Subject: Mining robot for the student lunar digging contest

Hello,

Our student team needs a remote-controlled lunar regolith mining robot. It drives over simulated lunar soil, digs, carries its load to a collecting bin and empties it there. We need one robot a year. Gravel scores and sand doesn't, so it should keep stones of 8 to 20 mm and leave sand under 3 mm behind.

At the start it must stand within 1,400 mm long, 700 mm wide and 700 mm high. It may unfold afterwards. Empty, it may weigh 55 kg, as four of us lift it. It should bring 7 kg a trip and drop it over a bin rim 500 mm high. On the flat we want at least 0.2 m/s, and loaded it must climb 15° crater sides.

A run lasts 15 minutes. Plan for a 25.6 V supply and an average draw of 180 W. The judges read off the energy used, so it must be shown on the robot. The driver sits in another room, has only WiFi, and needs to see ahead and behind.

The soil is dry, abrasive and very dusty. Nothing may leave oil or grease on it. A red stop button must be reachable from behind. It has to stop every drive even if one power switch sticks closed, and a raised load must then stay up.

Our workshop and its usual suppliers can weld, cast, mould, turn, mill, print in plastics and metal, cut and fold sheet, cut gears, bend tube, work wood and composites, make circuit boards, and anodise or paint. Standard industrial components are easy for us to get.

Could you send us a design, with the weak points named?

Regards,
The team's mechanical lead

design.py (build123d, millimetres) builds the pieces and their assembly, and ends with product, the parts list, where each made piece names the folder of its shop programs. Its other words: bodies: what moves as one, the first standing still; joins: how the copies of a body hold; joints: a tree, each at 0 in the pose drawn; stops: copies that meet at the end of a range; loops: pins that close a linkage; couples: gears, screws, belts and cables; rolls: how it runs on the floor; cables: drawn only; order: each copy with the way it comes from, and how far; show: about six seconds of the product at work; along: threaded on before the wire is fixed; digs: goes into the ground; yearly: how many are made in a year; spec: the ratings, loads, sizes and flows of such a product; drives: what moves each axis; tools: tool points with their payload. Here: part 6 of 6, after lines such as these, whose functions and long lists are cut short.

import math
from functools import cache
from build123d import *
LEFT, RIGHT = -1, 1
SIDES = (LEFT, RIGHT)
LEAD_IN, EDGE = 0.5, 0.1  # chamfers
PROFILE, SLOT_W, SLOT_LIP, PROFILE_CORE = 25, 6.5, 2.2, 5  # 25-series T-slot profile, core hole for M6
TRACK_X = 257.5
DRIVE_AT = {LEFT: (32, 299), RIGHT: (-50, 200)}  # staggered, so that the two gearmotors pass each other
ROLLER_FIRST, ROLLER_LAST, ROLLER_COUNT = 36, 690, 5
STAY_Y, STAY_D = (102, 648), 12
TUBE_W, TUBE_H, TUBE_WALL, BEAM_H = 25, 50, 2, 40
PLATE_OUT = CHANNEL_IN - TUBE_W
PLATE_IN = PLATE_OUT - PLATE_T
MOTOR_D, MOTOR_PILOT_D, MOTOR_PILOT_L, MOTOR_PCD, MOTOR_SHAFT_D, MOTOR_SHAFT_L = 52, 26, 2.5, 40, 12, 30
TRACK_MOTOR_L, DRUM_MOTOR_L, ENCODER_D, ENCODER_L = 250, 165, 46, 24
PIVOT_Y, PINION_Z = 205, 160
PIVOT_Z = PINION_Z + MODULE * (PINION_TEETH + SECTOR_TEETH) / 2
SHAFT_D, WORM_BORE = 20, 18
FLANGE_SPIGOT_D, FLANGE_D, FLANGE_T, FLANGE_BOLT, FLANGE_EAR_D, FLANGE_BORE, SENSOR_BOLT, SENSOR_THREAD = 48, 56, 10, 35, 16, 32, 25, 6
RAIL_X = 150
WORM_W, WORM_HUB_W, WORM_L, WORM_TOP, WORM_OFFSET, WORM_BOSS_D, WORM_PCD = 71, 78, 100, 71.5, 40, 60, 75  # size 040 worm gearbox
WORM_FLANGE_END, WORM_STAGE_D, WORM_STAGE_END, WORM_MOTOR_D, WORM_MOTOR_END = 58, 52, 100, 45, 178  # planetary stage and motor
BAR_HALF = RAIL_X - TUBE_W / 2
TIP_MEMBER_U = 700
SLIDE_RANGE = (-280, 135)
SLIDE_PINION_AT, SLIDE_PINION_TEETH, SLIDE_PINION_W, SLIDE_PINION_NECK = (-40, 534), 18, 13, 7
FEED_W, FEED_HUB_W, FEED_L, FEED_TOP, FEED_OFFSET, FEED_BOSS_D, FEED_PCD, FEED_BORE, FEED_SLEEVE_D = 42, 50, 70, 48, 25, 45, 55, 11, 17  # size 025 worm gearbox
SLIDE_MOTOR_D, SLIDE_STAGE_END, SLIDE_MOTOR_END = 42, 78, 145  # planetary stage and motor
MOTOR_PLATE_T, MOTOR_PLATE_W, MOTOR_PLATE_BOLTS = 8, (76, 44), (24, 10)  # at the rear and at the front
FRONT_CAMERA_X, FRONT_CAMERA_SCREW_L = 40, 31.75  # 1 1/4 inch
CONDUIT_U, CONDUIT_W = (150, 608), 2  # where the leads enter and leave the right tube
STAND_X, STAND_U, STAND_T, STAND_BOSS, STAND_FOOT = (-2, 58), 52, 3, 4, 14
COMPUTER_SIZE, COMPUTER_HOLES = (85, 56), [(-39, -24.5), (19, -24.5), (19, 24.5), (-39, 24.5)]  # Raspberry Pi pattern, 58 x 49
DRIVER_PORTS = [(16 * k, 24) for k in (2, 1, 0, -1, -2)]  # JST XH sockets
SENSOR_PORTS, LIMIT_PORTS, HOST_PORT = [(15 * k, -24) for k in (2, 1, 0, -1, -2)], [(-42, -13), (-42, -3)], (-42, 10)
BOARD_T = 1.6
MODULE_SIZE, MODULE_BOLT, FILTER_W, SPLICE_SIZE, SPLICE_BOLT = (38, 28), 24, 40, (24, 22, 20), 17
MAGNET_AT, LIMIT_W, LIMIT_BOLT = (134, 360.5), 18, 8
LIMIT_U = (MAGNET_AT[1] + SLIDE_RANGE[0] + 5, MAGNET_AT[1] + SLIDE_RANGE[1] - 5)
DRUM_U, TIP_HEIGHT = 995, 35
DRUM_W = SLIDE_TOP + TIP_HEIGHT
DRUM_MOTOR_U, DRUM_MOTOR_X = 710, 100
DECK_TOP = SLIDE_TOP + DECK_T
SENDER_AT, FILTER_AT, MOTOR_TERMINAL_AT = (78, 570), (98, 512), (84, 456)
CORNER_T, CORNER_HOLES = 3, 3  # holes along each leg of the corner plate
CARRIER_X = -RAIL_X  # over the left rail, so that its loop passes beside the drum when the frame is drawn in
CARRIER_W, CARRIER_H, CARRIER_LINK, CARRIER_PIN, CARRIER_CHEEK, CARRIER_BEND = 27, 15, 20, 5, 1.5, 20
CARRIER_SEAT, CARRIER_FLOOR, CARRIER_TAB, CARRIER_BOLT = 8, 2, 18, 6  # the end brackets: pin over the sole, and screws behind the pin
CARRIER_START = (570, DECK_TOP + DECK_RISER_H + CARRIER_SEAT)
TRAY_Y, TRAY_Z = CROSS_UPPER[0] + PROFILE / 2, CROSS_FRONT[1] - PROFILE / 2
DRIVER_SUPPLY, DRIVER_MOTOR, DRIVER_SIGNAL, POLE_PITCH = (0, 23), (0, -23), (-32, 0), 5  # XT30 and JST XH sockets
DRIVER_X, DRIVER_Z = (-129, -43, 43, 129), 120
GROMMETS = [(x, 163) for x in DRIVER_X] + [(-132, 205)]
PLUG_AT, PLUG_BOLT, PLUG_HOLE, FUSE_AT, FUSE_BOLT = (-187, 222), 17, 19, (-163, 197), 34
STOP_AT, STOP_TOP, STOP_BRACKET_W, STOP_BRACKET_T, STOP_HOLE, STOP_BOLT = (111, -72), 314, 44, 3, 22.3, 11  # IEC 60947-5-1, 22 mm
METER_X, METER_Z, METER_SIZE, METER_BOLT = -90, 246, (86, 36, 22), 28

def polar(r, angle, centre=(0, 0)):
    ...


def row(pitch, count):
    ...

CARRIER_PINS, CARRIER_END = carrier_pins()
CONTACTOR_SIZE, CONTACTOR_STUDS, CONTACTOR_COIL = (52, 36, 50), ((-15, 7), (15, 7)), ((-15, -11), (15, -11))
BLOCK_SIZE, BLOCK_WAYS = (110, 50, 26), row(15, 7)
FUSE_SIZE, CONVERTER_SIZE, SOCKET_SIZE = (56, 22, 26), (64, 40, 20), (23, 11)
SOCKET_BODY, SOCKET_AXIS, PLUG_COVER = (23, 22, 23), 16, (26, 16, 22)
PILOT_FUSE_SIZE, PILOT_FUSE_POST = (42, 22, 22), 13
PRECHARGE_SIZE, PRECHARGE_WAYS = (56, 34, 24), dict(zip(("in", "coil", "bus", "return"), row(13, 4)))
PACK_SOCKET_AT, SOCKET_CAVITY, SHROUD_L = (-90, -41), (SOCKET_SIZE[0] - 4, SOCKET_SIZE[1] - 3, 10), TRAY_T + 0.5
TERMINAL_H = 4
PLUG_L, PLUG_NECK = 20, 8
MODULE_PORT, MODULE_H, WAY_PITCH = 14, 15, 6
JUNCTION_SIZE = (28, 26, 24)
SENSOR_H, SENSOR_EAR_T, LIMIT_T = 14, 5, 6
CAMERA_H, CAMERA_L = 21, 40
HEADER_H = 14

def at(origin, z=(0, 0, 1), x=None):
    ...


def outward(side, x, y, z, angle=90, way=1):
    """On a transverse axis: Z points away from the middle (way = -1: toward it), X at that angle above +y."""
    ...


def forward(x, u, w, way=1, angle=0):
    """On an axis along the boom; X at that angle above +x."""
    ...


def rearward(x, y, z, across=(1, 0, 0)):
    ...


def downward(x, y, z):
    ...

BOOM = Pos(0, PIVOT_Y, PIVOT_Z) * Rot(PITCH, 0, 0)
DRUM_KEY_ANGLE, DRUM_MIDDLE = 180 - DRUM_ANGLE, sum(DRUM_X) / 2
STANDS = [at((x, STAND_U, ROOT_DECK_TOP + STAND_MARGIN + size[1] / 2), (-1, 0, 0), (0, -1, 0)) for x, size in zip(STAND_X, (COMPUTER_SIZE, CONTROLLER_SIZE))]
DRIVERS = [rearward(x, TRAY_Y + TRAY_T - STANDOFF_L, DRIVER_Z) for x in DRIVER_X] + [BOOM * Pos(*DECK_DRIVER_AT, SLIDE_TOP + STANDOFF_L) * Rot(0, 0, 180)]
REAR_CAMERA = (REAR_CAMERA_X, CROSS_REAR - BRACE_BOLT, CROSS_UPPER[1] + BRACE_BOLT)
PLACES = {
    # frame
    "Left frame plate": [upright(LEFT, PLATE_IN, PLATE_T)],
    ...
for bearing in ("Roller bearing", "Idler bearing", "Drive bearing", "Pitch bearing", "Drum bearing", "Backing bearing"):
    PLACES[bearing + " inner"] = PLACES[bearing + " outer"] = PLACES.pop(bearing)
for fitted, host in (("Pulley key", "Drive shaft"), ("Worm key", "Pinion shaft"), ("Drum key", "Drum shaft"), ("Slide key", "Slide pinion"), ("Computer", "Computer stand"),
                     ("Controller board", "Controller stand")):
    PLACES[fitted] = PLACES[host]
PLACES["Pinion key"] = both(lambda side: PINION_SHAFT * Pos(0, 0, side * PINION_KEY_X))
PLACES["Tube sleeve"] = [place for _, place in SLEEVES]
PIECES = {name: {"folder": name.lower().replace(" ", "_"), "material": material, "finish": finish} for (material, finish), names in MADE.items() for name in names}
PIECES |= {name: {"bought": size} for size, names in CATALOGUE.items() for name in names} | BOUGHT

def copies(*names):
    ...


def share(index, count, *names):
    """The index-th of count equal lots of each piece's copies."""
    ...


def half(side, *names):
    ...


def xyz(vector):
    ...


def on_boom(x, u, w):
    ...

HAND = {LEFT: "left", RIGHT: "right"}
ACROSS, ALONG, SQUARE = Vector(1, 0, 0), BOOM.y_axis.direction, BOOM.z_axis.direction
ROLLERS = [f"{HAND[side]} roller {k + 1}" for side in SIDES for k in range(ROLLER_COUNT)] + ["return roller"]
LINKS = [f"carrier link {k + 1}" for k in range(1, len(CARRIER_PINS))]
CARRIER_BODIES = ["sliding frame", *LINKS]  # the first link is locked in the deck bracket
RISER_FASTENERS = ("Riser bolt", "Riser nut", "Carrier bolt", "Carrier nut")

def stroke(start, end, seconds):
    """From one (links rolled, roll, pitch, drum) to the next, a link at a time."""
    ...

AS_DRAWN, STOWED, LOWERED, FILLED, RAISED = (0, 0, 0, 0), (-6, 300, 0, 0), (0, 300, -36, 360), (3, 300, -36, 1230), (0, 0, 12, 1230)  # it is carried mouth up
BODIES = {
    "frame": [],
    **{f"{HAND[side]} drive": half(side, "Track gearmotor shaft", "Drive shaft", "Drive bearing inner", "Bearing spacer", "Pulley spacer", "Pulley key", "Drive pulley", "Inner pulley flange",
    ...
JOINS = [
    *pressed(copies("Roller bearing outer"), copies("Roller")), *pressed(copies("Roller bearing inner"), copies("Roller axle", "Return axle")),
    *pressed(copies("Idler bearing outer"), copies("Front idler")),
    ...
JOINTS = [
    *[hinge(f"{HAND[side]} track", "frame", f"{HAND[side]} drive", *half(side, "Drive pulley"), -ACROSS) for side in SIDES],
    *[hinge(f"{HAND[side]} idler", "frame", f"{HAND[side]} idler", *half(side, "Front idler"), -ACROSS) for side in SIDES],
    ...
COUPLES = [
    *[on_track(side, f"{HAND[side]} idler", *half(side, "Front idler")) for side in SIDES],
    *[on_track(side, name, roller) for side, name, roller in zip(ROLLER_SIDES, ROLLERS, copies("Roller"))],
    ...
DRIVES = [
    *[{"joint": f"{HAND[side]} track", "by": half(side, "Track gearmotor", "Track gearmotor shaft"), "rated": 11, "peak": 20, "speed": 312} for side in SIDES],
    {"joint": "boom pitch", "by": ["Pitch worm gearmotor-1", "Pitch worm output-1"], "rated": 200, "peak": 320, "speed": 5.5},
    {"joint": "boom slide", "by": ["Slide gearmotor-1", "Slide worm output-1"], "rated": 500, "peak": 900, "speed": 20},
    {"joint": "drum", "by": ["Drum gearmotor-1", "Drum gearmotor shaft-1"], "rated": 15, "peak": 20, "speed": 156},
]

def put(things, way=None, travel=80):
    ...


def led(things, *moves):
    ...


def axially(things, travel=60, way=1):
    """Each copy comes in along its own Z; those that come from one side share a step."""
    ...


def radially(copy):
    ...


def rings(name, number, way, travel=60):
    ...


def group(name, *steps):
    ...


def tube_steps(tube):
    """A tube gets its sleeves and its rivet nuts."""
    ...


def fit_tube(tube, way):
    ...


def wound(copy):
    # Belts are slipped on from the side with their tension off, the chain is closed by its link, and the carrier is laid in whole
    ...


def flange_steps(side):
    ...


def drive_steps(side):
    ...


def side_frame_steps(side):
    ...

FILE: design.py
def track_steps(side):
    n, out, hand = 1 + (side == RIGHT), ACROSS * side, HAND[side]
    steps = drive_steps(side)
    for k in range(1 + (n - 1) * ROLLER_COUNT, 1 + n * ROLLER_COUNT + (side == RIGHT)):
        steps += group(f"roller {k}", put(f"Roller-{k}"), rings("Roller bearing", 2 * k - 1, -1), put(copies("Roller axle", "Return axle")[k - 1], out, 110), rings("Roller bearing", 2 * k, 1))
        if k < len(ROLLERS):
            steps += put(f"@roller {k}", (0, 0, -1)) + axially(copies("Axle screw")[2 * k - 2:2 * k])
    first = 4 * ROLLER_COUNT + (n - 1) * 2 * len(STAY_Y)
    steps += put(half(side, "Channel stay"), (0, 0, -1)) + axially(copies("Axle screw")[first:first + 2 * len(STAY_Y)])
    if side == RIGHT:
        steps += [*group("return post", put("Return block-1"), axially(["Return post-1"]), axially(copies("Return post screw"))), *put("@return post", out),
                  *axially(copies("Return block bolt")), *axially(copies("Return block nut")), *put(f"@roller {len(ROLLERS)}", out),
                  *axially(copies("Return axle washer")), *axially(copies("Return axle screw"))]
    return steps + [
        *group(f"{hand} insert", put(f"Post insert-{n}"), axially([f"Post cap-{n}"]), axially(half(side, "Post cap screw"))), *put(f"@{hand} insert", (0, 0, 1), 100),
        *put(f"Idler axle-{n}", out), *put(f"Idler clamp washer-{n}", -out), *put(f"Idler clamp nut-{n}", -out), *axially([f"Tensioning screw-{n}"], 100),
        *group(f"{hand} idler", put(f"Front idler-{n}"), axially(half(side, "Idler insert")), rings("Idler bearing", 2 * n - 1, -1), put(f"Idler spacer-{n}", out),
               rings("Idler bearing", 2 * n, 1)), *put(f"@{hand} idler", out, 110),
        *put(f"Idler end washer-{n}", out), *put(f"Idler end screw-{n}", out),
        # The belt goes on with the idler let right down, before the two outer flanges; it is then tensioned and the idler clamped.
        *wound(f"{hand.title()} track belt-1"), *axially([f"Idler cup-{n}", f"Outer pulley flange-{n}"]), *axially(half(side, "Idler cup washer")),
        *axially(half(side, "Idler cup screw") + share(2 * n - 1, 4, "Pulley flange screw"))]


def boom_side(side):
    n, out, hand = 1 + (side == RIGHT), ACROSS * side, HAND[side].title()
    fittings = axially(copies("Limit switch")) + axially(copies("Limit switch screw")) if side == LEFT else axially(copies("Tube grommet"), 20, -1)
    magnet = put("Limit magnet-1", -SQUARE) if side == LEFT else []
    block = group(f"{HAND[side]} block", put(f"{hand} carriage block-1"), axially(half(side, "Compression limiter")), magnet) + put(f"@{HAND[side]} block", SQUARE, 130)
    rail = group(f"{HAND[side]} rail", put(f"Guide rail-{n}"), put(half(side, "Guide rail T-nut"), ALONG, 720), put(f"Rail carriage-{n}", ALONG, 420),
                 *[put(nut, ALONG * way, 200) for nut, way in zip(half(side, "Slide stop T-nut"), SIDES)],
                 *[axially(half(side, f"Slide stop {part}"), 30) for part in ("pin", "sleeve", "screw")]) + put(f"@{HAND[side]} rail", SQUARE)
    return group(f"{HAND[side]} boom side", tube_steps(f"{hand} boom tube-1"), rail, axially(half(side, "Guide rail screw")), put(f"Boom end cap-{n}", -ALONG),
                 block, axially(half(side, "Carriage screw")), group(f"{HAND[side]} guide", put(f"{hand} slide guide-1"), axially(half(side, "Guide limiter"), 20)),
                 put(f"@{HAND[side]} guide", out), axially(half(side, "Guide bolt")), axially(half(side, "Guide nut")),
                 put(f"{hand} gear sector-1", out), axially(half(side, "Sector washer")), axially(half(side, "Sector screw")), fittings)


def boom_frame_steps():
    return [*boom_side(LEFT), *put("@left boom side"), *put(copies("Root bar", "Boom cross member", "Boom tip member"), ACROSS), *axially(half(LEFT, "Root bar screw", "Boom member screw")),
            *put(copies("Brace T-nut", "Motor plate T-nut"), ACROSS, 290), *boom_side(RIGHT), *put("@right boom side", ACROSS), *axially(half(RIGHT, "Root bar screw", "Boom member screw")),
            *put(copies("Corner brace"), -ALONG, 30), *axially(copies("Brace screw"), 30), *axially(copies("Brace bolt"), 30),
            *axially(["Slide motor plate-1"]), *axially(copies("Motor plate screw")),
            *put(copies("Slide gearmotor", "Slide worm output", "Slide encoder"), SQUARE), *axially(copies("Slide motor screw")),
            *group("backing roller", put("Backing plate-1"), axially(["Backing pin-1"]), rings("Backing bearing", 1, 1), axially(["Backing washer-1"]), axially(["Backing bolt-1"]), axially(["Backing nut-1"])),
            *put("@backing roller", SQUARE), *axially(copies("Backing screw")), *axially(["Front camera-1"]), *axially(["Front camera screw-1"])]


def drum_steps():
    steps = []
    for n in (1, 2):
        steps += group(f"drum end {n}", put(f"Drum disc-{n}"), axially(share(n - 1, 2, "Lip nut"), 20), axially([f"Drum hub-{n}"], way=-1), axially(share(n - 1, 2, "Drum hub screw")))
        steps += group(f"tip {n}", put(f"Tip housing-{n}"), axially([f"Felt ring-{n}"]), rings("Drum bearing", n, 1))
    return steps + group(
        "drum", put("@drum end 1"), put("Tie rod-1", ACROSS), put(copies("Tie rod")[1:], ACROSS), axially(share(0, 2, "Tie rod screw")), put(copies("Baffle wall"), ACROSS), put("Scoop wall-1", ACROSS, 240),
        put("@drum end 2", ACROSS), axially(share(1, 2, "Tie rod screw")), axially(["Cutting lip-1"]), axially(copies("Lip screw")), axially(copies("Lip rivet"), 20),
        group("drum shaft", put("Drum shaft-1"), radially("Drum key-1")), put("@drum shaft", ACROSS, 360),
        put("Drum sprocket-1", ACROSS), axially(copies("Drum spacer")), put("@tip 1", -ACROSS), put("@tip 2", ACROSS), axially(copies("Drum collar")), axially(copies("Collar set screw")))


def pitch_stop_steps(side):
    name, out = f"{HAND[side]} pitch stop", ACROSS * side
    return [*group(name, put(half(side, "Pitch stop pin")), axially(half(side, "Pitch stop sleeve"), 20)), *put(f"@{name}", -out, 30), *axially(half(side, "Pitch stop bolt"), 40),
            *led(half(side, "Pitch stop nut"), out * 14, (0, -90, 0), out * 130)]


def stand_steps(index, name, board):
    return (group(name, put(f"{name}-1"), axially([board]), axially(share(index, 2, "Board screw"))) + put(f"@{name}", SQUARE, 100)
            + axially(share(index, 2, "Stand bolt"), 90) + axially(share(index, 2, "Stand nut")))


def riser_steps(index, name, bracket):
    bolts = [axially(share(index, 2, fastener), 30) for fastener in RISER_FASTENERS]
    return group(name, put(f"{name}-1"), put(f"{bracket}-1", SQUARE), *bolts[2:]) + put(f"@{name}", SQUARE) + bolts[0] + bolts[1]


ORDER = [
    *put("Left frame plate-1"), *flange_steps(LEFT), *put(copies("Cross member"), ACROSS), *axially(half(LEFT, "Cross member screw")),
    *fit_tube("Rear stub-1", -ACROSS), *axially(["Stub screw-1"]), *put(copies("Frame T-nut"), ACROSS, 360),
    *group("tray", put("Electronics tray-1"), axially(copies("Tray standoff"), 20, -1), axially(copies("Grommet", "Gap pad")), axially(copies("Motor driver board")[:4]), axially(copies("Driver screw")[:16]),
           axially(copies("Battery socket", "Main fuse", "Pilot fuse")), axially(copies("Bay bolt")[:6]), axially(copies("Bay nut")[:6]), axially(["Battery plug-1"])),
    *put("@tray", ACROSS, 420), *axially(copies("Tray screw"), 30),
    *group("pinion shaft", put("Pinion shaft-1"), radially("Pinion key-1"), radially("Pinion key-2"), axially(copies("Pinion"), 160)),
    *put("@pinion shaft", ACROSS, 500),
    *group("right plate", put("Right frame plate-1"), flange_steps(RIGHT)), *put("@right plate", ACROSS), *axially(half(RIGHT, "Cross member screw")),
    *fit_tube("Rear stub-2", ACROSS), *axially(["Stub screw-2"]), *side_frame_steps(LEFT), *side_frame_steps(RIGHT),
    # The right bearing locates the pinion shaft; the pinions are locked when the frame is closed.
    *axially(copies("Pinion set screw"), 20),
    *axially(copies("Contactor", "Fuse block", "Precharge unit"), 240), *axially(copies("Bay bolt")[6:12], 240), *axially(copies("Bay nut")[6:12]),
    *track_steps(LEFT), *track_steps(RIGHT),
    *group("boom", boom_frame_steps(),
           group("sliding frame", put("Sliding rail-1"), put(copies("Sliding cross member"), ACROSS), put(copies("Corner T-nut")[CORNER_HOLES:] + ["Bracket T-nut-1"] + copies("Slider T-nut", "Rack T-nut"), ACROSS, 290),
                 put("Sliding rail-2", ACROSS), axially(copies("Sliding frame washer")), axially(copies("Sliding frame screw")),
                 put(copies("Rail T-nut", "Chain guard T-nut") + copies("Corner T-nut")[:CORNER_HOLES] + ["Bracket T-nut-2"], ALONG, 780),
                 axially(copies("Corner plate", "Chain slider")), put("Slide rack-1", -SQUARE), axially(copies("Corner screw", "Slider screw", "Rack screw"))),
           put("@sliding frame", ALONG, 520), axially(copies("Block bolt")), axially(copies("Block nut"), 30), axially(copies("Block screw")),
           group("slide pinion", put("Slide pinion-1"), radially("Slide key-1")), put("@slide pinion", SQUARE, 110), axially(["Slide pinion washer-1"]), axially(["Slide pinion screw-1"]),
           group("deck", put("Boom deck-1"), axially(copies("Deck standoff"), 20, -1),
                 axially(["Motor driver board-5"] + copies("Deck angle", "Spill guard", "Encoder sender", "Supply filter", "Motor terminal block")),
                 axially(copies("Driver screw")[16:] + copies("Deck bolt")), axially(copies("Deck nut")), riser_steps(1, "Deck riser", "Carrier deck bracket")),
           put("@deck", SQUARE), axially(copies("Deck screw")), put("Drum motor bracket-1", SQUARE), axially(copies("Bracket screw"), 80),
           led(copies("Drum gearmotor", "Drum gearmotor shaft", "Drum encoder"), ACROSS * -32, SQUARE * 100), axially(copies("Drum motor screw"), 80), put("Motor sprocket-1", ACROSS),
           axially(["Sprocket set screw-1"], 20), drum_steps(), put("@drum", SQUARE, 160), axially(copies("Tip housing screw")), wound("Drum chain-1"),
           axially(["Chain guard-1"], 100), axially(copies("Chain guard screw")),
           group("root deck", put("Root deck-1"), stand_steps(0, "Computer stand", "Computer-1"), stand_steps(1, "Controller stand", "Controller board-1"),
                 riser_steps(0, "Root riser", "Carrier root bracket"), axially(copies("Encoder receiver", "Root terminal block")), axially(copies("Root module bolt")), axially(copies("Root module nut"))),
           put("@root deck", SQUARE, 100), axially(copies("Root deck screw"), 100), *[wound(link) for link in copies("Carrier link")]),
    *put("@boom", (0, 0, 1), 400), *put(copies("Pivot spacer"), (0, 0, 1), 120), *put(copies("Pivot shim"), (0, 0, 1), 120),
    *group("pivot", put("Pivot shaft-1"), put("Magnet holder-1", -ACROSS), put("Pivot magnet-1", -ACROSS)), *put("@pivot", -ACROSS, 520),
    *axially(["Pivot end washer-1"], 130), *axially(["Pivot end screw-1"], 130), *axially(copies("Sector set screw"), 100),
    *pitch_stop_steps(LEFT), *pitch_stop_steps(RIGHT),
    *axially(["Pitch angle sensor-1"], 130), *axially(copies("Angle sensor screw"), 130),
    *put("Drive cover-1", -ACROSS, 110), *put("Cover tape-1", -ACROSS), *put("Front tape-1", (0, 1, 0), 30),
    *put(copies("Energy meter", "Meter display"), (0, -1, 0), 130), *put("Stop bracket-1", (0, -1, 0), 130), *axially(copies("Meter screw", "Stop bracket screw"), 130),
    *group("rear camera", put("Camera bracket-1"), axially(["Camera-1"]), axially(["Camera screw-1"])), *put("@rear camera", (0, -1, 0), 130), *axially(copies("Camera bracket screw"), 130),
    *put(copies("Stop button collar", "Stop button"), (0, 0, 1)), *led("Stop contact block-1", (0, 0, -12), (0, -130, 0)),
    *axially(copies("Converter", "Pilot junction"), 40), *axially(copies("Converter bolt", "Junction screw"), 30), *axially(copies("Converter nut"), 15),
    # The battery goes in last and unplugged, from the front under the pinion shaft, and is changed the same way.
    *group("battery", put("Battery-1"), axially(["Battery strap-1"])), *led("@battery", (0, 0, PROFILE + 1.5), (0, 700, 0)),
    *led(copies("Bay bolt")[12:], (0, 0, 80), (0, 700, 0)), *axially(copies("Bay nut")[12:]), *led("Pack plug-1", (0, 0, 60), (0, 700, 0)),
]

# ---------------------------------------------------------------- wiring
# Battery rail, 25.6 V, 32 A with all five drives at peak: battery with its own 50 A fuse, pack plug, XT90 pair, 40 A fuse, contactor, fuse block; the return runs through the energy meter. 4 mm2, d 4.5.
# Stop circuit, 25.6 V, 0.8 A: main fuse, 2 A pilot fuse, junction, normally closed stop button, then the precharge unit and the 5 V converter. 0.5 mm2, d 2.
# Precharge: the drivers' 4700 uF fill through 10 ohm and a diode, 2.5 A at first with a time constant of 47 ms; after 0.5 s the unit feeds the coil, and the contactor closes on under 1 V.
# The button stops the drives in two ways: the contactor drops, and the logic loses its supply, so that the drivers' ENABLE lines fall low even if the contactor has welded.
# The junction also feeds the meter. Pulling the XT90 plug isolates the battery, and its socket takes the charger.
# Six fused ways: the track drivers, 10 A each, and the other three, 7.5 A each, on 1.5 mm2, d 3; the precharge lead, 3 A on 0.5 mm2.
# Each driver chops by itself: at 8.9 A for a track, and with its solder jumper closed at 5.3 A for pitch, slide and drum.
# From the current signal the controller trips a stalled motor; if it hangs, its watchdog resets it and the drivers' ENABLE lines fall low.
# Logic rail, 5 V, 2 A: converter, computer, controller board; both cameras hang on the computer's USB: one looks ahead under the boom, the one on the upper cross member looks back.
# Sensor rail, 3.3 V, 0.1 A: the controller's regulator feeds the encoders, the RS-422 pair, the pitch sensor and the limit inputs.
# Driver 1: pitch motor, 5 A peak; controller J1; angle sensor on J10.
# Driver 2: right track motor, 9 A peak; controller J2; encoder on J7.
# Driver 3: slide motor, 4 A peak; controller J3; encoder on J8; rear and front limit switches on J11 and J12. The motor's, the encoder's and the front camera's leads lie in the right boom tube.
# Driver 4: left track motor, 9 A peak; controller J4; encoder on J6.
# Driver 5, on the deck: drum motor, 5 A peak; controller J5; encoder on J9. Its supply, its control cable and that encoder's lie in the carrier.
# That supply passes the root terminal block and the deck's filter, and the motor's leads a terminal block; the encoder crosses the carrier as RS-422, from sender to receiver.
# No axis has a brake: the two worms lock themselves; tracks and drum are held only by their gearmotors' drag.
MAIN_D, FEED_D, SIGNAL_D, PILOT_D, REED_D = 4.5, 3, 3.5, 2, 1.6
RED, BROWN, BLACK, PURPLE, GREY, ORANGE = (f"#{colour} rubber" for colour in ("8e1f22", "4c1618", "1a1617", "4a2038", "b9b2aa", "c8683c"))
PLUS, MINUS = 1, -1
POLES = ((PLUS, RED), (MINUS, BROWN))
LAY, WIDEST_BEND, XT90_PITCH, XH_PITCH, LANE = Vector(1.8, 1.2, 1.2), 70, 11, 2.5, 4.2
METER_UNDER, GROMMET_Z = METER_Z - METER_SIZE[1] / 2, GROMMETS[0][1]
BUNDLE_X, HANK_RISE, CONDUIT_BEND = -44, 1.4, 13
SLIDE_MOTOR_AXIS, SLIDE_MOTOR_TAIL = (SLIDE_PINION_AT[1] + FEED_OFFSET, MOTOR_PLATE_T + FEED_W / 2), SLIDE_PINION_AT[0] + SLIDE_MOTOR_END


def run(body, *corners):
    """The points of a lead that is tied to one body, its corners rounded as widely as their legs allow; on the boom they are (x, u, w)."""
    frame = Location() if body == "frame" else BOOM
    points = [(frame * Pos(corner)).position for corner in corners]
    legs = [b - a for a, b in zip(points, points[1:])]
    turns = [0, *[math.tan(math.radians(a.get_angle(b)) / 2) for a, b in zip(legs, legs[1:])], 0]
    radii = [leg.length / max(a + b, leg.length / WIDEST_BEND) for leg, a, b in zip(legs, turns, turns[1:])]
    cuts = [0, *[turn * min(a, b) for turn, a, b in zip(turns[1:], radii, radii[1:])], 0]
    through = []
    for start, leg, near, far in zip(points, legs, cuts, cuts[1:]):
        ends = (near, leg.length - far) if leg.length - near - far > 1 else (leg.length if start is points[-2] else near,)
        through += [[body, xyz(start + leg.normalized() * at), xyz(leg.normalized())] for at in ends]
    return through[:1] + [point for before, point in zip(through, through[1:]) if math.dist(before[1], point[1]) > EDGE]


def back(through):
    return [[body, point, [-value for value in way]] for body, point, way in reversed(through)]


def cable(d, finish, *runs):
    """Between two runs it hangs free."""
    return {"d": d, "finish": finish, "through": [point for through in runs for point in through]}


def beside(pole, *corners):
    """One core of a pair, beside the pair's middle line."""
    return [Vector(corner) + LAY * pole for corner in corners]


def port(place, x, y, z, reach):
    """A terminal in a piece's coordinates, and the first corner straight out from it."""
    return [(place * Pos(x, y, z + out)).position for out in (0, reach)]


def driver_port(k, at, pole=0, reach=40):
    place = BOOM.inverse() * DRIVERS[k] if k == len(DRIVER_X) else DRIVERS[k]
    return port(place, at[0] + pole * POLE_PITCH / 2, at[1], BOARD_T, reach)


def controller_port(at, reach, pole=0):
    return port(STANDS[1], at[0], at[1] + pole * XH_PITCH / 2, BOARD_T, reach)[::-1]


def header_port(x, reach):
    return port(STANDS[0], x, COMPUTER_HOLES[-1][1], BOARD_T + HEADER_H, reach)


def block_way(k, pole, reach=45):
    return port(PLACES["Fuse block"][0], BLOCK_WAYS[k], -14 * pole, BLOCK_SIZE[2] + TERMINAL_H, reach)


def contactor_port(at, reach):
    return port(PLACES["Contactor"][0], *at, CONTACTOR_SIZE[2] + TERMINAL_H, reach)


def precharge_port(way, reach, aside=0):
    return port(PLACES["Precharge unit"][0], PRECHARGE_WAYS[way], aside, PRECHARGE_SIZE[2] + TERMINAL_H, reach)


def converter_port(k, reach):
    return port(PLACES["Converter"][0], row(14, 4)[k], 0, CONVERTER_SIZE[2] + TERMINAL_H, reach)


def fuse_port(end, reach, aside=0):
    return port(PLACES["Main fuse"][0], 15 * end - abs(aside), aside, FUSE_SIZE[2] + TERMINAL_H, reach)


def pilot_port(end, reach):
    return port(PLACES["Pilot fuse"][0], PILOT_FUSE_POST * end, 0, PILOT_FUSE_SIZE[2] + TERMINAL_H, reach)


def meter_port(x, y, reach):
    return port(downward(x, y, METER_UNDER), 0, 0, 0, reach)[::-1]


def stop_port(way):
    return port(rearward(STOP_AT[0] + 9 * way, STOP_AT[1] - 10, STOP_TOP - 44), 0, 0, 0, 30)


def shell_port(x, axis, radius, angle, reach):
    """On the round case of a motor or sensor that lies across the robot."""
    return [(x, *polar(radius + out, angle, axis)) for out in (reach, 0)]


def over_motor(lane):
    """The bundle climbs behind the right gearmotor, and lies on the cross member and the left gearmotor."""
    return [(BUNDLE_X + LANE * lane, y, z) for y, z in ((-86, 222), (-54, 292), (22, 342), (68, 318), (76, 296))]


def onto_boom(x):
    """The end of a slack loop, tied to the back of the pivot shaft, where pitching hardly moves it."""
    tie = -(SHAFT_D + LANE) / 2
    return [(x, tie, 0), (x, tie, 7), (x, -35, 40)]


def carried(lane):
    """Through the carrier, from the deck to the boom's root."""
    middles = [(polar(CARRIER_LINK / 2, slope, (u, w)), polar(1, slope)) for u, w, slope in CARRIER_PINS]
    return [[link, on_boom(CARRIER_X + 4 * lane, *at), xyz(ALONG * way[0] + SQUARE * way[1])] for link, (at, way) in zip(CARRIER_BODIES, middles)]


def carrier_mouth(lane, end):
    """Out of an end bracket, to where that lane turns off to the right."""
    return [(CARRIER_X + 4 * lane, end[0] - out, end[1]) for out in (1.5 * CARRIER_TAB, 52 - LANE * lane)]


def on_deck(lane, *stretch):
    return [(x, carrier_mouth(lane, CARRIER_START)[1][1], DECK_TOP + 3) for x in stretch]


def from_deck(lane, *corners):
    """From its terminal on the sliding frame, through the carrier."""
    return back(run("sliding frame", *carrier_mouth(lane, CARRIER_START), *corners)) + carried(lane)


def battery_lead(pole):
    plug, z = port(PLACES["Pack plug"][0], -pole * XT90_PITCH / 2, 0, PLUG_L, 70), PLUG_AT[1] + pole * XT90_PITCH / 2
    return [run("frame", *plug, (-150, -6, z), (PLUG_AT[0], -6, z), (PLUG_AT[0], TRAY_Y + SHROUD_L, z))]


def plug_port(pole, reach):
    x, y = PLUG_AT[0] - SOCKET_BODY[1] / 2 - PLUG_NECK - 6, TRAY_Y - SOCKET_AXIS - PLUG_COVER[1] / 2
    return port(rearward(x, y, PLUG_AT[1] + pole * XT90_PITCH / 2), 0, 0, 0, reach)


def junction_port(k, reach):
    return port(PLACES["Pilot junction"][0], row(8, 3)[k], -8, JUNCTION_SIZE[2], reach)


def module_port(name, end, reach, pole=0):
    return port(BOOM.inverse() * PLACES[name][0], end * MODULE_PORT, pole * WAY_PITCH / 2, MODULE_H, reach)


def terminal_port(name, end, pole, reach):
    return port(BOOM.inverse() * PLACES[name][0], end * WAY_PITCH, pole * WAY_PITCH, SPLICE_SIZE[2] + TERMINAL_H, reach)


def hank(centre, wide, high, start, end, lean=0):
    """A lead's spare length, wound loosely behind the panel from one angle to the other; each turn lies behind the one before."""
    x, y, z = centre
    angles = range(start, end + (1 if end > start else -1), 60 if end > start else -60)
    turns = [polar(high * math.sin(math.radians(angle)), lean + 90, polar(wide * math.cos(math.radians(angle)), lean, (x, z))) for angle in angles]
    return [(across, y - HANK_RISE * k, up) for k, (across, up) in enumerate(turns)]


def conduit(aside, above, start, end):
    """Through the right boom tube, from x = start at the root to x = end at the slide drive; four leads lie two by two."""
    out, w = aside * LANE / 2, CONDUIT_W + above * LANE / 2
    x, rear, front = RAIL_X + 2 - out, CONDUIT_U[0] + out, CONDUIT_U[1] - out
    return [(start, rear, w), *[(x, u, w) for u in (rear, rear + CONDUIT_BEND, front - CONDUIT_BEND, front)], (end, front, w)]


def driver_feed(k, pole):
    x, z = DRIVER_X[k], GROMMET_Z - 3
    inside = ([(-30, 34, 152)], [(0, 6, 150)], [], [])[k]
    spare = (hank((-168, -84, 132), 48, 28, 120, 660, 8), hank((-72, -88, 138), 44, 34, 120, 660, 30), hank((66, -90, 160), 52, 36, 60, -480, 20), hank((96, -88, 138), 36, 30, 120, 660))[k]
    loop = [(x, (30, 14, 14, 14)[k], z), (x, -82, z), *spare]
    return [run("frame", *block_way((1, 2, 3, 6)[k], pole, 36 + 9 * k), *beside(pole, *inside, *loop), *driver_port(k, DRIVER_SUPPLY, pole)[::-1])]

def motor_lead(k, pole):
    start, aside = driver_port(k, DRIVER_MOTOR, pole, 52), pole * POLE_PITCH / 2
    x, z = DRIVERS[k].position.X, GROMMET_Z + 3.2
    if k == 0:
        way = [*hank((-190, -106, 134), 46, 30, 240, -240, 20), (x, -72, z), (x, 80, z)]
        return [run("frame", *start, *beside(pole, *way), *port(outward(RIGHT, WORM_MOTOR_D / 2 - TRACK_X, 80 + aside, PINION_Z + WORM_OFFSET), 0, 0, 0, 90)[::-1])]
    if k == 1:
        way = hank((-88, -108, 118), 34, 42, 240, -240, -15)
        return [run("frame", *start, *beside(pole, *way), *shell_port(PLATE_IN - TRACK_MOTOR_L + 12 + aside, DRIVE_AT[RIGHT], MOTOR_D / 2 - 1, 180, 28))]
    if k == 2:
        way = hank((10, -110, 174), 56, 36, 300, -180, 35)
        end = shell_port(SLIDE_MOTOR_TAIL - 12 + aside, SLIDE_MOTOR_AXIS, SLIDE_MOTOR_D / 2 - 1, -30, 0)[1]
        return [run("frame", *start, *beside(pole, *way), *over_motor(2.5 + pole / 2)),
                run("boom", *onto_boom(94 - 2 * pole), (94 - 2 * pole, 70, 34), *conduit(pole, 1, 94 - 2 * pole, end[0]), end)]
    if k == 3:
        way = [*hank((76, -116, 134), 58, 32, 300, -240, 15), (x, -100, z), (x, 20, z), (x, 32, 246)]
        return [run("frame", *start, *beside(pole, *way), *shell_port(TRACK_MOTOR_L - PLATE_IN - 12 + aside, DRIVE_AT[LEFT], MOTOR_D / 2 - 1, 270, 24))]
    return [run("sliding frame", *driver_port(k, DRIVER_MOTOR, pole, 36), *terminal_port("Motor terminal block", LEFT, -pole, 20)[::-1])]


def drum_motor_lead(pole):
    end = shell_port(DRUM_MOTOR_X - DRUM_MOTOR_L + 20 - pole * POLE_PITCH / 2, (DRUM_MOTOR_U, DRUM_W), MOTOR_D / 2 - 1, 90, 28)
    return [run("sliding frame", *terminal_port("Motor terminal block", RIGHT, -pole, 24), *beside(-pole, (56, 520, 126), (46, 590, 132), (36, 725, 190)), *end)]


def drum_feed(pole):
    """From the fuse block to the boom's root."""
    x, z = DRIVER_X[1], GROMMET_Z + 3.2
    return [run("frame", *block_way(5, pole, 84), *beside(pole, (x, 24, z), (x, -92, z)), *over_motor(0.5 + pole / 2)),
            run("boom", *onto_boom(-52 - 2 * pole), (-52 - 2 * pole, 0, 66), *terminal_port("Root terminal block", LEFT, pole, 22)[::-1])]


def carried_feed(pole):
    """From the boom's root through the carrier to the filter."""
    lane = (pole - 1) / 2
    deck = from_deck(lane, *on_deck(lane, -100, 30), (58, FILTER_AT[1] + 3 * pole, 140), *module_port("Supply filter", LEFT, 20, pole)[::-1])
    turn = carrier_mouth(lane, CARRIER_END)[1][1]
    return [deck, run("boom", *carrier_mouth(lane, CARRIER_END), (-100 - 2 * pole, turn, 84), (-88 - 2 * pole, 20, 62), *terminal_port("Root terminal block", RIGHT, pole, 34)[::-1])]


def filtered_feed(pole):
    return [run("sliding frame", *module_port("Supply filter", RIGHT, 22, pole), *beside(pole, (124, 470, 124), (112, 424, 112), (50, 420, 116)), *driver_port(4, DRIVER_SUPPLY, pole, 34)[::-1])]


def converter_feed(pole):
    """Its plus comes from the stop button, by way of the precharge unit's input terminal."""
    x, z = DRIVER_X[2] + 2 * pole, GROMMET_Z + 4
    start = precharge_port("in", 80, 1.5) if pole == PLUS else block_way(4, pole, 78)
    return [run("frame", *start, (x, 4, z), (x, -14, z), (x, -44, z), (x, -84, z), *converter_port(pole == PLUS, 24)[::-1])]


def computer_feed(pole):
    frame = run("frame", *converter_port(2 + (pole == MINUS), 26), *beside(pole, (100, -108, 196), (40, -112, 182), (4, -104, 190)), *over_motor(9.5 + pole / 2))
    return [frame, run("boom", *onto_boom(-22 - 2 * pole), *beside(-pole, (-30, 0, 70), (-52, 20, 108)), *header_port(10 - 2.5 * pole, 30)[::-1])]


def control_cable(k):
    droop = (hank((-128, -134, 128), 56, 30, 240, 720, 12), hank((-56, -136, 176), 50, 34, 240, 720, 25), hank((16, -136, 180), 60, 36, 300, 840, 20),
             hank((78, -138, 178), 44, 38, 300, 840))[k]
    x, u = 5.5 * k - 5, STAND_U - DRIVER_PORTS[k][0]
    return [run("frame", *driver_port(k, DRIVER_SIGNAL, reach=84), *droop, *over_motor(4 + k)),
            run("boom", *onto_boom(x), (x, -8, 112 + 5 * k), (22, u, 118 + 6 * k), *controller_port(DRIVER_PORTS[k], 30))]


def limit_lead(k, pole):
    x = -BAR_HALF + LIMIT_T / 2
    corners = [*[(x, LIMIT_U[1] - 30, -6)] * k, (x, 136 + 6 * k, -6 * k), (-90, 122 + 6 * k, 20), (34, 122 + 6 * k, 49 + 10 * k)]
    start = [(x, LIMIT_U[k] + pole, LIMIT_W - 6 - out) for out in (0, 12 + pole)]
    return [run("boom", *start, *[Vector(corner) + LAY * pole * 0.6 for corner in corners], *controller_port(LIMIT_PORTS[k], 20, pole))]


PAIRS = [(MAIN_D, battery_lead), (PILOT_D, converter_feed), *[(FEED_D, lead) for lead in (drum_feed, carried_feed, filtered_feed, drum_motor_lead, computer_feed)]]
CABLES = [
    *[cable(d, finish, *lead(pole)) for d, lead in PAIRS for pole, finish in POLES],
    *[cable(d, finish, *lead(k, pole)) for d, lead, count in ((FEED_D, driver_feed, 4), (FEED_D, motor_lead, 5), (REED_D, limit_lead, 2)) for k in range(count) for pole, finish in POLES],
    # plug, main fuse, contactor, fuse block
    cable(MAIN_D, RED, run("frame", *plug_port(PLUS, 28), *fuse_port(PLUS, 22)[::-1])),
    cable(MAIN_D, RED, run("frame", *fuse_port(MINUS, 30), (-135, -82, GROMMETS[4][1]), (-135, 39, GROMMETS[4][1]), *contactor_port(CONTACTOR_STUDS[0], 55)[::-1])),
    cable(MAIN_D, RED, run("frame", *contactor_port(CONTACTOR_STUDS[1], 22), *block_way(0, PLUS, 30)[::-1])),
    # the return, through the meter, and the meter's own supply
    cable(MAIN_D, BLACK, run("frame", *plug_port(MINUS, 50), (-160, -100, 176), *meter_port(-108, -60, 48))),
    cable(MAIN_D, BLACK, run("frame", *block_way(0, MINUS, 100), (-129, 22, GROMMETS[4][1] - 2), *meter_port(-129, -62, 23))),
    cable(PILOT_D, GREY, run("frame", *junction_port(0, 60), (-76, -130, 124), *meter_port(-116, -64, 60))),
    # stop circuit
    cable(FEED_D, RED, run("frame", *fuse_port(MINUS, 14, 3), *pilot_port(PLUS, 18)[::-1])),
    cable(PILOT_D, ORANGE, run("frame", *pilot_port(MINUS, 24), (-196, -76, 90), (-80, -96, 62), *junction_port(1, 26)[::-1])),
    cable(PILOT_D, BLACK, run("frame", *junction_port(2, 40), (-50, -112, 70), (-10, -112, 40), (50, -112, 62), (102, -130, 196), *stop_port(LEFT)[::-1])),
    cable(PILOT_D, ORANGE, run("frame", *stop_port(RIGHT), (120, -122, 176), (123.4, -84, GROMMET_Z), (123.4, -4, GROMMET_Z), (124, -2, 130), *precharge_port("in", 36, -1.5)[::-1])),
    cable(PILOT_D, ORANGE, run("frame", *precharge_port("coil", 90), (90, 8, 190), *contactor_port(CONTACTOR_COIL[1], 72)[::-1])),
    cable(PILOT_D, RED, run("frame", *precharge_port("bus", 34), (110, 32, 112), (76, 32, 108), *block_way(4, PLUS, 18)[::-1])),
    cable(PILOT_D, BLACK, run("frame", *precharge_port("return", 22), (112, 62, 106), *[corner + Vector(0, 3, 0) for corner in block_way(6, MINUS, 14)[::-1]])),
    cable(PILOT_D, BLACK, run("frame", *contactor_port(CONTACTOR_COIL[0], 12), (-90, 68, 122), (15, 68, 106), *[corner + Vector(0, 3, 0) for corner in block_way(1, MINUS, 14)[::-1]])),
    # control cables
    *[cable(SIGNAL_D, PURPLE, *control_cable(k)) for k in range(4)],
    cable(SIGNAL_D, PURPLE, from_deck(1, *on_deck(1, -96, 50), (54, 496, 146), *driver_port(4, DRIVER_SIGNAL, reach=32)[::-1]),
          run("boom", *carrier_mouth(1, CARRIER_END), (-84, -81, 104), (-66, 30, 84), (-30, 76, 136), (22, 84, 136), *controller_port(DRIVER_PORTS[4], 30))),
    cable(SIGNAL_D, GREY, run("boom", *header_port(-6, 22), (-36, 80, 122), (16, 96, 118), *controller_port(HOST_PORT, 34))),
    cable(SIGNAL_D, BLACK, run("boom", *port(forward(FRONT_CAMERA_X, TIP_MEMBER_U - CAMERA_L / 2, -TUBE_H / 2 - CAMERA_H, -1), 0, 0, 0, 24), *conduit(-1, -1, 60, 56)[::-1],
                               (-28, 126, 33), (-28, 90, 36), (-38, -14, 44), (-11, -14, 40), (-11, STAND_U - 44.5, 40))),
    cable(SIGNAL_D, GREY, run("frame", *port(at((REAR_CAMERA[0], REAR_CAMERA[1] + CAMERA_L / 2, REAR_CAMERA[2] + CAMERA_H), (0, 1, 0)), 0, 0, 0, 20), *over_motor(11)[2:]),
          run("boom", *onto_boom(-13), (-11, -18, 58), (-11, STAND_U - 44.5, 58))),
    # encoders: left track, right track, slide, drum, pitch
    cable(SIGNAL_D, BLACK, run("frame", *shell_port(TRACK_MOTOR_L - PLATE_IN + ENCODER_L / 2, DRIVE_AT[LEFT], ENCODER_D / 2, 45, 20)[::-1], (80, 82, 314), (76, 86, 296)),
          run("boom", *onto_boom(42), *controller_port(SENSOR_PORTS[0], 14))),
    cable(SIGNAL_D, GREY, run("frame", *shell_port(PLATE_IN - TRACK_MOTOR_L - ENCODER_L / 2, DRIVE_AT[RIGHT], ENCODER_D / 2, 180, 30)[::-1], *hank((-112, -106, 200), 26, 20, 120, 660, -30),
                              (-10, -118, 180), *over_motor(8)),
          run("boom", *onto_boom(37), *controller_port(SENSOR_PORTS[1], 19))),
    cable(SIGNAL_D, BLACK, run("boom", shell_port(SLIDE_MOTOR_TAIL + 8, SLIDE_MOTOR_AXIS, SLIDE_MOTOR_D / 2 - 2, -30, 0)[1], *conduit(1, -1, 70, SLIDE_MOTOR_TAIL + 8)[::-1],
                               (24, 128, 44), (24, 96, 46), *controller_port(SENSOR_PORTS[2], 32))),
    cable(SIGNAL_D, GREY, run("sliding frame", *shell_port(DRUM_MOTOR_X - DRUM_MOTOR_L - ENCODER_L / 2, (DRUM_MOTOR_U, DRUM_W), ENCODER_D / 2, 180, 40)[::-1], (92, 640, 130),
                              *module_port("Encoder sender", RIGHT, 24)[::-1])),
    cable(SIGNAL_D, BLACK, from_deck(2, *on_deck(2, -92, 40), (50, 548, 144), *module_port("Encoder sender", LEFT, 24)[::-1]),
          run("boom", *carrier_mouth(2, CARRIER_END), (-104, -72, 92), *module_port("Encoder receiver", LEFT, 30)[::-1])),
    cable(SIGNAL_D, BLACK, run("boom", *module_port("Encoder receiver", RIGHT, 22), (-46, 20, 48), (-40, 112, 44), (31, 112, 38), *controller_port(SENSOR_PORTS[3], 25))),
    cable(SIGNAL_D, GREY, run("frame", *shell_port(-PLATE_OUT - FLANGE_T - SENSOR_H + 3, (PIVOT_Y, PIVOT_Z), 19, 150, 30)[::-1], (-200, 64, 322), (-200, 64, 226),
                                (-192, 84, 216), (-64, 84, 226), (-54, 92, 200)),
          run("boom", *onto_boom(-42), (-46, 24, 40), (-48, 118, 36), (38, 118, 36), *controller_port(SENSOR_PORTS[4], 18))),
]

product = {
    "name": "Tracked lunar regolith mining robot",
    "yearly": 1,
    "pieces": PIECES,
    "bodies": BODIES,
    "joins": JOINS,
    "joints": JOINTS,
    # The reed switches stop the slide short of these sleeved pins. The pitch stop pins lie a degree outside that joint's range.
    "stops": [{"joint": "boom slide", "at": end, "between": ["Left carriage block-1", buffer]} for end, buffer in zip(SLIDE_RANGE, half(LEFT, "Slide stop sleeve"))],
    "loops": [{"between": [LINKS[-1], "boom"], "at": on_boom(CARRIER_X, *CARRIER_END), "axis": xyz(ACROSS)}],
    "couples": COUPLES,
    "drives": DRIVES,
    "tools": [{"on": "Drum shaft-1", "at": on_boom(DRUM_MIDDLE, DRUM_U, DRUM_W), "payload_kg": 7}],
    "rolls": {"along": [0, 1, 0], "wheels": [[f"{HAND[side]} track", *half(side, "Drive pulley")] for side in SIDES]},
    "digs": copies("Cutting lip", "Lip rivet", "Lip screw", "Lip nut", "Scoop wall", "Baffle wall", "Drum disc"),
    "cables": CABLES,
    "order": ORDER,
    "show": [
        *stroke(AS_DRAWN, STOWED, 1.3), *stroke(STOWED, LOWERED, 1.3), *stroke(LOWERED, FILLED, 1.4), *stroke(FILLED, RAISED, 1.3),
        {"move": {"drum": 360}, "seconds": 1, "steady": True},
    ],
    "spec": {"grams": 45000, "volts": 25.6, "watts": 180, "run_hours": 0.25},
}
